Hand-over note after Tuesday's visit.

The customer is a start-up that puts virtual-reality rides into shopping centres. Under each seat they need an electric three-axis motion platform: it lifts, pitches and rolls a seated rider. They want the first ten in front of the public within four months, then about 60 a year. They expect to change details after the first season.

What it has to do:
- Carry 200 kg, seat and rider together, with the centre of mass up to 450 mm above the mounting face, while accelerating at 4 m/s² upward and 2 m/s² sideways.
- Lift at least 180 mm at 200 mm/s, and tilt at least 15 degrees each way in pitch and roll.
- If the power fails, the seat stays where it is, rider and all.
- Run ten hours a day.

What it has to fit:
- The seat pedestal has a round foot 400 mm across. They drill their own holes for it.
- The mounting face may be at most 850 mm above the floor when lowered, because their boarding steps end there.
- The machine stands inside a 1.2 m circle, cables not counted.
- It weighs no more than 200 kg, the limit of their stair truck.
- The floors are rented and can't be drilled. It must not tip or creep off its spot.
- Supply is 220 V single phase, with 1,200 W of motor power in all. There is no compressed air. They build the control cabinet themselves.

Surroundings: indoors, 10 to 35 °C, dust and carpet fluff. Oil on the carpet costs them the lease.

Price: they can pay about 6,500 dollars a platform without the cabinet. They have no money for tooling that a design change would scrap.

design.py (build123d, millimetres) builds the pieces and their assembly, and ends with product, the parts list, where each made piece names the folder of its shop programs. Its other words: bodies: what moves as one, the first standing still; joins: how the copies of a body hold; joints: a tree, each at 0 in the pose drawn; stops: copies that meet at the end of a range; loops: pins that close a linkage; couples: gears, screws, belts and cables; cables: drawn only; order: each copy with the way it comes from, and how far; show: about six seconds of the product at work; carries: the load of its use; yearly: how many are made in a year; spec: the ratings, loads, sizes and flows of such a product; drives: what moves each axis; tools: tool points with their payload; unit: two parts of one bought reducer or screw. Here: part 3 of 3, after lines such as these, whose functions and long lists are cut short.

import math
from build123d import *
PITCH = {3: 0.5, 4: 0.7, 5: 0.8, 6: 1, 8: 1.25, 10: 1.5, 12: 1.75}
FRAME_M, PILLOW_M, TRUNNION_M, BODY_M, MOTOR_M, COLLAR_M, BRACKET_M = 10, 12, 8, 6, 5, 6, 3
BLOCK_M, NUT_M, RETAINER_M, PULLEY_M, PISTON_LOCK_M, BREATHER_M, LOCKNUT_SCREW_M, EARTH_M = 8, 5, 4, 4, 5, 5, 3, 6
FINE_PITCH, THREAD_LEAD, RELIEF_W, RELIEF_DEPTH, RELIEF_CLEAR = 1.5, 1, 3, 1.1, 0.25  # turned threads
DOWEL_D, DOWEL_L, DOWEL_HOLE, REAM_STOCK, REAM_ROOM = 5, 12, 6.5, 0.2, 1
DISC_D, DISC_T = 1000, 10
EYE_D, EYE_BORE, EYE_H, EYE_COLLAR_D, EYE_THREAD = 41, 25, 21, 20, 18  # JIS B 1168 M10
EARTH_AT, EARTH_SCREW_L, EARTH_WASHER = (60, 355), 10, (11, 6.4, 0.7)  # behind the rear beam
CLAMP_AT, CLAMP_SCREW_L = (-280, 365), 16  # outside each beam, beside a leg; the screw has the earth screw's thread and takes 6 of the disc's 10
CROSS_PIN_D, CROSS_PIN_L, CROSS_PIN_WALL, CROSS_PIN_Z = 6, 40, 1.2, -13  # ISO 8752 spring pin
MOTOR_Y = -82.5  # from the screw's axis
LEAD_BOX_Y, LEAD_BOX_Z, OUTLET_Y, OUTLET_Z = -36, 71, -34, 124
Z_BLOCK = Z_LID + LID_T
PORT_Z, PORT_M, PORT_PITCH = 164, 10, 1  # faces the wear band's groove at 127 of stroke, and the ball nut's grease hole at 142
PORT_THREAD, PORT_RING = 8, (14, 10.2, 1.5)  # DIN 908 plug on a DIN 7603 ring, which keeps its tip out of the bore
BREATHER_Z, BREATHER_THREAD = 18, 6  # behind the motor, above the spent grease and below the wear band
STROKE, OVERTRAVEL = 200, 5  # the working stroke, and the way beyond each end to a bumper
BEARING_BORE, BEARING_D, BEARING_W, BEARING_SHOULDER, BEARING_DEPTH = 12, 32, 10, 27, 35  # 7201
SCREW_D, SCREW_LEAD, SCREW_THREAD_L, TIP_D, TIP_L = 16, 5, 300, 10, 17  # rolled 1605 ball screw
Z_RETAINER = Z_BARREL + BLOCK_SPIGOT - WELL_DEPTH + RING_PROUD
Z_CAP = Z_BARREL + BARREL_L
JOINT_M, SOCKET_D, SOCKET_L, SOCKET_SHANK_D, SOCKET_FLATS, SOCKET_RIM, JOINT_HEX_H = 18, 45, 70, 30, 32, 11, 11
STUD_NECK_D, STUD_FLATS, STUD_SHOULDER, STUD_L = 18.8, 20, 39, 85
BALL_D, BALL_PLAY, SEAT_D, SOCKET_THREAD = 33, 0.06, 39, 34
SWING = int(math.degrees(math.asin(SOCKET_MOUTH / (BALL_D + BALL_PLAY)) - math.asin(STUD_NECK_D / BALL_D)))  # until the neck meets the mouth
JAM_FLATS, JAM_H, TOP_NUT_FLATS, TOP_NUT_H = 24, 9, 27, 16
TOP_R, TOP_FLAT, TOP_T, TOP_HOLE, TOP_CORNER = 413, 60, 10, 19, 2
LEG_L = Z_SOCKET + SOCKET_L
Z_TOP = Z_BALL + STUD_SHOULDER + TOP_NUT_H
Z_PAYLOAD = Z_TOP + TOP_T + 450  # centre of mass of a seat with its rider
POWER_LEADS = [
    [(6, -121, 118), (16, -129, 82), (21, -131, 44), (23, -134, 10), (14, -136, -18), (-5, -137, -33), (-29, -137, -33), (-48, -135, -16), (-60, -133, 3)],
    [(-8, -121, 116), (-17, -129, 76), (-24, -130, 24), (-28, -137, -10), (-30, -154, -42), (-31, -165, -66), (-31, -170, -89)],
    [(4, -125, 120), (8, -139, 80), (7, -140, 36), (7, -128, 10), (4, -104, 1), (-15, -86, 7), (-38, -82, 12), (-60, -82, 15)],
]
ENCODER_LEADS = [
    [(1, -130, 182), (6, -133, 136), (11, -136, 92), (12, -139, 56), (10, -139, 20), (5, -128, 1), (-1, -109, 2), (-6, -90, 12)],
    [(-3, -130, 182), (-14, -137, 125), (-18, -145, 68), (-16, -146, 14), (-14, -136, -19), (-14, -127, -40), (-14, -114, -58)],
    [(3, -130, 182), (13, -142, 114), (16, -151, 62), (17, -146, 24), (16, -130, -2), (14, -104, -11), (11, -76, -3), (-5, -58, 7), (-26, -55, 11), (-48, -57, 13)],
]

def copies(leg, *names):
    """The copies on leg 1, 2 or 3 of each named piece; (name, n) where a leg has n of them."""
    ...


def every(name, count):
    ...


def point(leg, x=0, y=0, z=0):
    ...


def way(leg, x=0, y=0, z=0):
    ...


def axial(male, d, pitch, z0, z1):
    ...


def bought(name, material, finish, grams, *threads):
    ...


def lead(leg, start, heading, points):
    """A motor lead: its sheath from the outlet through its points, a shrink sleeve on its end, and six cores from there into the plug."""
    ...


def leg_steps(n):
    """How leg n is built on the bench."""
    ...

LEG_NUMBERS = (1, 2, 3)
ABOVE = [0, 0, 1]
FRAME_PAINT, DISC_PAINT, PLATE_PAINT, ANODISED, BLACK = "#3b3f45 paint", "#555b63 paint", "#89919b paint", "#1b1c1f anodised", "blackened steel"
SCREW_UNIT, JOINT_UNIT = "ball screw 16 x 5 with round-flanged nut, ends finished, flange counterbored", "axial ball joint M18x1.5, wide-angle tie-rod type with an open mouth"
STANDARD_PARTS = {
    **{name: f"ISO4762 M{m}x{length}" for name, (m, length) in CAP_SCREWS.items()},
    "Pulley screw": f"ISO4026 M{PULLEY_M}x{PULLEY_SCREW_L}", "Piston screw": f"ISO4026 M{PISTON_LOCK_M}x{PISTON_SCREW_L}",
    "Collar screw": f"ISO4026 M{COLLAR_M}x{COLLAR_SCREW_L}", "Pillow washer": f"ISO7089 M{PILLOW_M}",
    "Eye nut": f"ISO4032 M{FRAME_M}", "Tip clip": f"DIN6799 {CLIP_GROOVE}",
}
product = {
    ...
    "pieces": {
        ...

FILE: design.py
        "Rod bush": bought("PTFE-lined wrapped bush ISO 3547 32x36x30", "steel DC01", "steel", 48),
        "Wiper": bought("steel-cased rod wiper 32x40x5, polyurethane lip", "TPU", "#2f9a5c plastic", 6),  # case and lip as one
        "Grease plug": bought("socket screw plug DIN 908 M10x1", "mild steel S235", "zinc steel", 7, axial(True, PORT_M, PORT_PITCH, 0, -PORT_THREAD)),
        "Sealing ring": bought("sealing ring DIN 7603 A 10x14x1.5", "aluminium 1050-H14", "aluminium", 0.3),
        "Breather": bought("sintered bronze breather M5", "sintered bronze", "bronze", 2, axial(True, BREATHER_M, PITCH[BREATHER_M], 0, -BREATHER_THREAD)),
        "Ball socket": bought(JOINT_UNIT, "steel C45", "zinc steel", 290, axial(False, JOINT_M, FINE_PITCH, -SOCKET_L, SOCKET_THREAD - SOCKET_L)),
        "Ball seat": bought(JOINT_UNIT, "phosphor bronze", "bronze", 53),
        "Ball stud": bought(JOINT_UNIT, "bearing steel 100Cr6", "zinc steel", 275, axial(True, JOINT_M, FINE_PITCH, STUD_SHOULDER, STUD_L)),
        "Jam nut": bought("thin hexagon nut M18x1.5, small series", "steel C45", "zinc steel", 15, axial(False, JOINT_M, FINE_PITCH, 0, JAM_H)),
        "Plate nut": bought("hexagon nut ISO 8673 M18x1.5", "steel C45", "zinc steel", 44, axial(False, JOINT_M, FINE_PITCH, 0, TOP_NUT_H)),
        "Eye bolt": bought("lifting eye bolt JIS B 1168 M10", "mild steel S235", "zinc steel", 70, axial(True, FRAME_M, PITCH[FRAME_M], 0, -EYE_THREAD)),
        "Spring washer": bought("spring lock washer DIN 127 M12", "spring steel", BLACK, 4),
        "Frame washer": bought("thin flat washer 10.5x20x1", "mild steel S235", BLACK, 2),
        "Earth washer": bought("serrated lock washer DIN 6798 A M6", "spring steel", "zinc steel", 0.4),
        "Earth screw": {"bought": f"ISO4762 M{EARTH_M}x{EARTH_SCREW_L}", "finish": "zinc steel"},
        "Clamp screw": {"bought": f"ISO4762 M{EARTH_M}x{CLAMP_SCREW_L}", "finish": "zinc steel"},
        **{name: {"bought": size, "finish": BLACK} for name, size in STANDARD_PARTS.items()},
        "Trunnion dowel": {"bought": f"ISO2338 {DOWEL_D}x{DOWEL_L}"},
        "Lid dowel": {"bought": f"ISO2338 {DOWEL_D}x{DOWEL_L}"},
        "Cross pin": bought(f"slotted spring pin ISO 8752 {CROSS_PIN_D}x{CROSS_PIN_L}", "spring steel", BLACK, 6),
    },
    "bodies": {
        "base": ["Base disc-1"],
        **{f"leg {n}": copies(
            n, "Trunnion block", "Hinge shaft", "Cross pin", ("Hinge spacer", 2), ("Hinge collar", 2), ("Collar screw", 4),
            ("Trunnion dowel", 2), ("Trunnion screw", 4), "Drive housing", "Housing lid", ("Lid dowel", 2), ("Lid screw", 6),
            "Breather", "Rating plate", "Motor body", "Motor brake", "Motor encoder", "Encoder cover", "Lead box", "Power plug", "Encoder plug",
            ("Motor screw", 4), "Nut plate", "Belt", "Bearing block", ("Block screw", 4), ("Bearing outer ring", 2), "Bearing retainer",
            ("Retainer screw", 4), "Lower bumper", "Barrel", "Sealing ring", "Grease plug", "Front cap", "Rod bush", "Wiper", ("Cap screw", 4),
        ) for n in LEG_NUMBERS},
        **{f"rod {n}": copies(
            n, "Rod", "Ball nut", ("Nut screw", 4), "Piston", "Wear band", ("Guide key", 2), "Piston screw", "Upper bumper",
            "Rod end", "Jam nut", "Ball socket", "Ball seat",
        ) for n in LEG_NUMBERS},
        **{f"screw {n}": [*copies(
            n, "Ball screw", ("Bearing inner ring", 2), "Screw spacer", "Locknut", "Locknut screw", "Screw pulley", "Screw key", "Tip bush", "Tip clip",
        ), f"Pulley screw-{2 * n}"] for n in LEG_NUMBERS},
        **{f"rotor {n}": [*copies(n, "Motor rotor", "Motor pulley", "Motor key"), f"Pulley screw-{2 * n - 1}"] for n in LEG_NUMBERS},
        "platform": ["Top plate-1", *every("Ball stud", 3), *every("Plate nut", 6)],
    },
    "joins": [
        # The frame is MIG welded. The beads across the beams are left as laid, and those of the sleeves and the corners are ground flush.
        # The 4 mm fillets under the corner plates are not drawn
        *[[f"Crush sleeve-{k + 1}", f"Frame beam-{k // 3 + 1}", "weld"] for k in range(9)],
        *[[f"{name}-{n}", f"Frame beam-{k}", "weld"] for name in ("Corner plate", "End closure") for n in LEG_NUMBERS for k in LEG_NUMBERS if k != n],
        *[[f"End closure-{n}", f"Corner plate-{n}", "weld"] for n in LEG_NUMBERS],
        *[[copy, f"Corner plate-{n}", "weld"] for n in LEG_NUMBERS for copy in copies(n, ("Weld bead", 2))],
        # The dowels (m6 in H7) are a drive fit, and the guide keys a light one; what keeps both in is that they are shut in
        # The cap screws of a leg are of class 12.9: the block screws are tightened to 25 N m, the lid screws to 11 and the trunnion screws to 25.
        # The lid slips onto the housing's dowels, and the housing onto the trunnion block's, each by one round hole and one slot.
        # Every thread without a lock of its own, the rod's two included, gets medium-strength thread locker, which is not listed
        *[[copy, f"{host}-{n}", how] for n in LEG_NUMBERS for name, host, how in [
            ("Cross pin", "Trunnion block", "press"), (("Trunnion dowel", 2), "Trunnion block", "press"), (("Lid dowel", 2), "Drive housing", "press"),
            ("Rod bush", "Front cap", "press"), ("Wiper", "Front cap", "press"), (("Guide key", 2), "Piston", "press"), ("Tip clip", "Ball screw", "snap"),
            ("Lower bumper", "Bearing retainer", "press"), ("Upper bumper", "Rod", "press"), ("Rating plate", "Drive housing", "glue"),
            ("Hinge shaft", "Trunnion block", "glue"),  # retaining compound fills the slip fit, so that the leg can't rock on its shaft
        ] for copy in copies(n, name)],
        *[[bush, ring, "press"] for bush, ring in zip(every("Hinge bush", 6), every("Insert outer ring", 6))],
    ],
    # The hinges have 8 degrees of room each way; with the top plate on they use 4.6 inward and 1.6 outward.
    # The controller keeps each stroke within 0 to 200 and the plate's tilt within 18 degrees, which asks 25 of a ball joint.
    # With all legs on their bumpers it would be 32, still short of the 34 that the mouth gives; a booted linkage joint of 11 to 15 degrees won't do here.
    "joints": [
        *[joint for n in LEG_NUMBERS for joint in [
            {"name": f"hinge {n}", "type": "hinge", "on": "base", "moves": f"leg {n}", "at": point(n), "axis": way(n, x=1), "range": [-8, 8]},
            {"name": f"stroke {n}", "type": "slide", "on": f"leg {n}", "moves": f"rod {n}", "at": point(n, z=Z_CAP), "axis": way(n, z=1),
             "range": [-OVERTRAVEL, STROKE + OVERTRAVEL]},
            {"name": f"screw {n}", "type": "hinge", "on": f"leg {n}", "moves": f"screw {n}", "at": point(n, z=Z_RETAINER - BEARING_W), "axis": way(n, z=1)},
            {"name": f"rotor {n}", "type": "hinge", "on": f"leg {n}", "moves": f"rotor {n}", "at": point(n, y=MOTOR_Y, z=Z_BLOCK), "axis": way(n, z=1)},
        ]],
        {"name": "ball 1", "type": "ball", "on": "rod 1", "moves": "platform", "at": point(1, z=LEG_L), "axis": ABOVE, "range": [-SWING, SWING]},
    ],
    "loops": [{"type": "ball", "between": [f"rod {n}", "platform"], "at": point(n, z=LEG_L), "axis": ABOVE} for n in (2, 3)],
    # A powered overrun brings 250 mm/s, peak thrust and the payload together. Level, it squeezes the lower bumper 5.6 (34 J, 15 kN);
    # on the low leg at 18 degrees, 6.3 (47 J, 18.5 kN). Ball nut and bearing carry 11 kN of that at most, which is within their static ratings.
    # The bumper takes 61 J at 7 and 88 J at 8, where it fills its room; metal would meet only at 12. The upper one takes such a run in 4 of its 10.
    "stops": [{"joint": f"stroke {n}", "at": at, "between": copies(n, *pair)} for n in LEG_NUMBERS
              for at, pair in ((-OVERTRAVEL, ("Ball nut", "Lower bumper")), (STROKE + OVERTRAVEL, ("Upper bumper", "Front cap")))],
    "couples": [couple for n in LEG_NUMBERS for couple in [
        {"follows": f"screw {n}", "drive": f"stroke {n}", "ratio": -360 / SCREW_LEAD, "between": copies(n, "Ball screw", "Ball nut"), "unit": True},
        {"follows": f"rotor {n}", "drive": f"screw {n}", "between": copies(n, "Motor pulley", "Screw pulley"), "belt": f"Belt-{n}"},
    ]],
    # 1.27 N m through a 24:30 belt and a 5 mm lead at 85 % gives 1690 N up to 200 mm/s; at 250 mm/s (3750 rpm) the 400 W give 1350 N.
    # The drives limit the motors' 3.8 N m peak to 3 N m, which is 4000 N. A brake holds 2350 N without help from friction.
    # The controller caps the tilting speed at what brake drops show to leave the disc's rim down.
    # 200 kg centred 450 above the plate asks 750 N of a leg when level, 1420 N at 18 degrees and 1620 N at 22; level, it may stand 260 off centre.
    # At 18 degrees, 4 m/s2 up and 2 m/s2 sideways it asks 2350 N, and 3200 N with the rotor's inertia and the guides' friction.
    # At full stroke 400 N sideways press a rod's bush with 1200 N and its band with 930 N, 92 apart; they drag 210 N and leave 0.6 of play at the ball.
    # The bushes run dry, and the nipples grease the spherical seats.
    # Air: rod's inside -> tip bush -> piston vent -> keyways -> barrel -> breather. None passes the bearings or the belt.
    # To change a belt or a motor: prop the plate, undo the four trunnion screws, swing the cylinder out on its ball joint, and take housing and motor off.
    "drives": [{"joint": f"stroke {n}", "by": copies(n, "Motor body", "Motor rotor"), "rated": 1690, "peak": 4000, "speed": 250, "brake": True}
               for n in LEG_NUMBERS],
    # The tool point is the middle of the plate's face, where the seat is mounted; the payload's centre of mass, 450 above it, is in the loads of the spec.
    "tools": [{"on": "Top plate-1", "at": [0, 0, Z_TOP + TOP_T], "payload_kg": 200}],
    "carries": [{"on": ["Top plate-1"], "newtons": 2000}],
    # The cabinet (230 V single phase, 25 A; breaker, filter, contactor, three 400 W drives, controller, safety relay) stands apart and is left out.
    # Each drive has a braking resistor there, 50 ohm 100 W, for the 110 J that a loaded leg gives back on its way down.
    # Rails, for each leg n:  drive n -> 0 to 220 V three phase, 2.8 A rated, 6.6 A at the torque limit -> power plug n, pins 1 to 3, earth on 4 -> power lead (4 x 0.75 mm2) -> motor n
    #                         24 V 2.5 A supply, switched by drive n's brake output, 0.3 A -> power plug n, pins 5 and 6 -> power lead (2 x 0.3 mm2) -> brake n
    #                         drive n's 5 V, 0.15 A, data pair, 3.6 V battery and screen -> encoder plug n -> encoder lead -> encoder n
    # Each drive limits its motor's current and trips on overload (I2t) and on the encoder's temperature alarm.
    # The absolute encoders give the limits. After a flat battery, a following error or a new belt, the controller only lets a leg creep,
    # at 5 mm/s and low torque, onto its lower bumper to find its zero.
    # The cabinet's two-channel stop button ramps the drives down, drops the brakes and opens the contactor.
    # The cabinet's earth wire goes under the earth screw, on a bare spot; the bare ends of the crush sleeves bond the frame to the disc.
    # The cabinet's two leads to each leg, not drawn, are pinched by its lead clamp, with 50 mm of slack up to the plugs.
    "cables": [cable for n in LEG_NUMBERS for cable in [
        *lead(n, (0, MOTOR_Y + LEAD_BOX_Y, Z_BLOCK + LEAD_BOX_Z), (0, 0, -1), POWER_LEADS[n - 1]),
        *lead(n, (0, MOTOR_Y + OUTLET_Y, Z_BLOCK + OUTLET_Z), (0, -0.8, -0.6), ENCODER_LEADS[n - 1]),
    ]],
    "order": [
        {"put": ["Base disc-1"]},
        {"group": "frame", "steps": [
            {"put": every("Frame beam", 3)},
            {"put": every("Crush sleeve", 9), "from": ABOVE, "travel": 65},
            {"put": every("End closure", 3), "from": ABOVE, "travel": 65},
            {"put": every("Corner plate", 3), "from": ABOVE, "travel": 10},
            {"put": every("Weld bead", 6), "from": ABOVE, "travel": 15},
        ]},
        {"put": ["@frame"], "from": ABOVE, "travel": 10},
        {"put": every("Frame washer", 9), "from": ABOVE, "travel": 10},
        {"put": every("Frame screw", 9), "from": ABOVE, "travel": 75},
        {"put": every("Eye nut", 3), "from": ABOVE, "travel": 10},
        {"put": every("Eye bolt", 3), "from": ABOVE, "travel": 20},
        {"put": ["Earth washer-1"], "from": ABOVE, "travel": 5},
        {"put": ["Earth screw-1"], "from": ABOVE, "travel": 15},
        {"put": every("Lead clamp", 3), "from": ABOVE, "travel": 15},
        {"put": every("Clamp screw", 3), "from": ABOVE, "travel": 20},
        # A jig holds each leg upright until the top plate is on
        *[step for n in LEG_NUMBERS for step in [
            *leg_steps(n),
            {"put": [f"@leg {n}"], "from": ABOVE, "travel": 110},
            {"put": copies(n, ("Pillow washer", 4)), "from": ABOVE, "travel": 10},
            {"put": copies(n, ("Spring washer", 4)), "from": ABOVE, "travel": 10},
            {"put": copies(n, ("Pillow screw", 4)), "from": ABOVE, "travel": 40},
        ]],
        {"put": every("Plate nut", 6)[0::2], "from": ABOVE, "travel": 50},
        {"put": ["Top plate-1"], "from": ABOVE, "travel": 35},
        {"put": every("Plate nut", 6)[1::2], "from": ABOVE, "travel": 25},
    ],
    "show": [
        {"move": {"stroke 1": 100, "stroke 2": 100, "stroke 3": 100}, "seconds": 0.7},
        {"move": {"stroke 1": 190, "stroke 2": 55, "stroke 3": 55}, "seconds": 0.6},
        {"move": {"stroke 1": 100, "stroke 2": 180, "stroke 3": 20}, "seconds": 0.8},
        {"move": {"stroke 1": 10, "stroke 2": 150, "stroke 3": 150}, "seconds": 0.9},
        {"move": {"stroke 1": 100, "stroke 2": 20, "stroke 3": 180}, "seconds": 0.9},
        {"move": {"stroke 1": 195, "stroke 2": 195, "stroke 3": 195}, "seconds": 1.1},
        {"move": {"stroke 1": 0, "stroke 2": 0, "stroke 3": 0}, "seconds": 1.3},
    ],
    "spec": {"grams": 135000, "size": [DISC_D, DISC_D, 750], "volts": 220, "watts": 1200,
             "loads": [{"on": "Top plate-1", "newtons": 2800, "way": [0, 0, -1], "at": [0, 0, Z_PAYLOAD]},
                       {"on": "Top plate-1", "newtons": 400, "way": [1, 0, 0], "at": [0, 0, Z_PAYLOAD]},
                       {"on": "Ball socket-1", "newtons": 1900, "way": way(1, x=1), "at": point(1, z=LEG_L)}]},
}
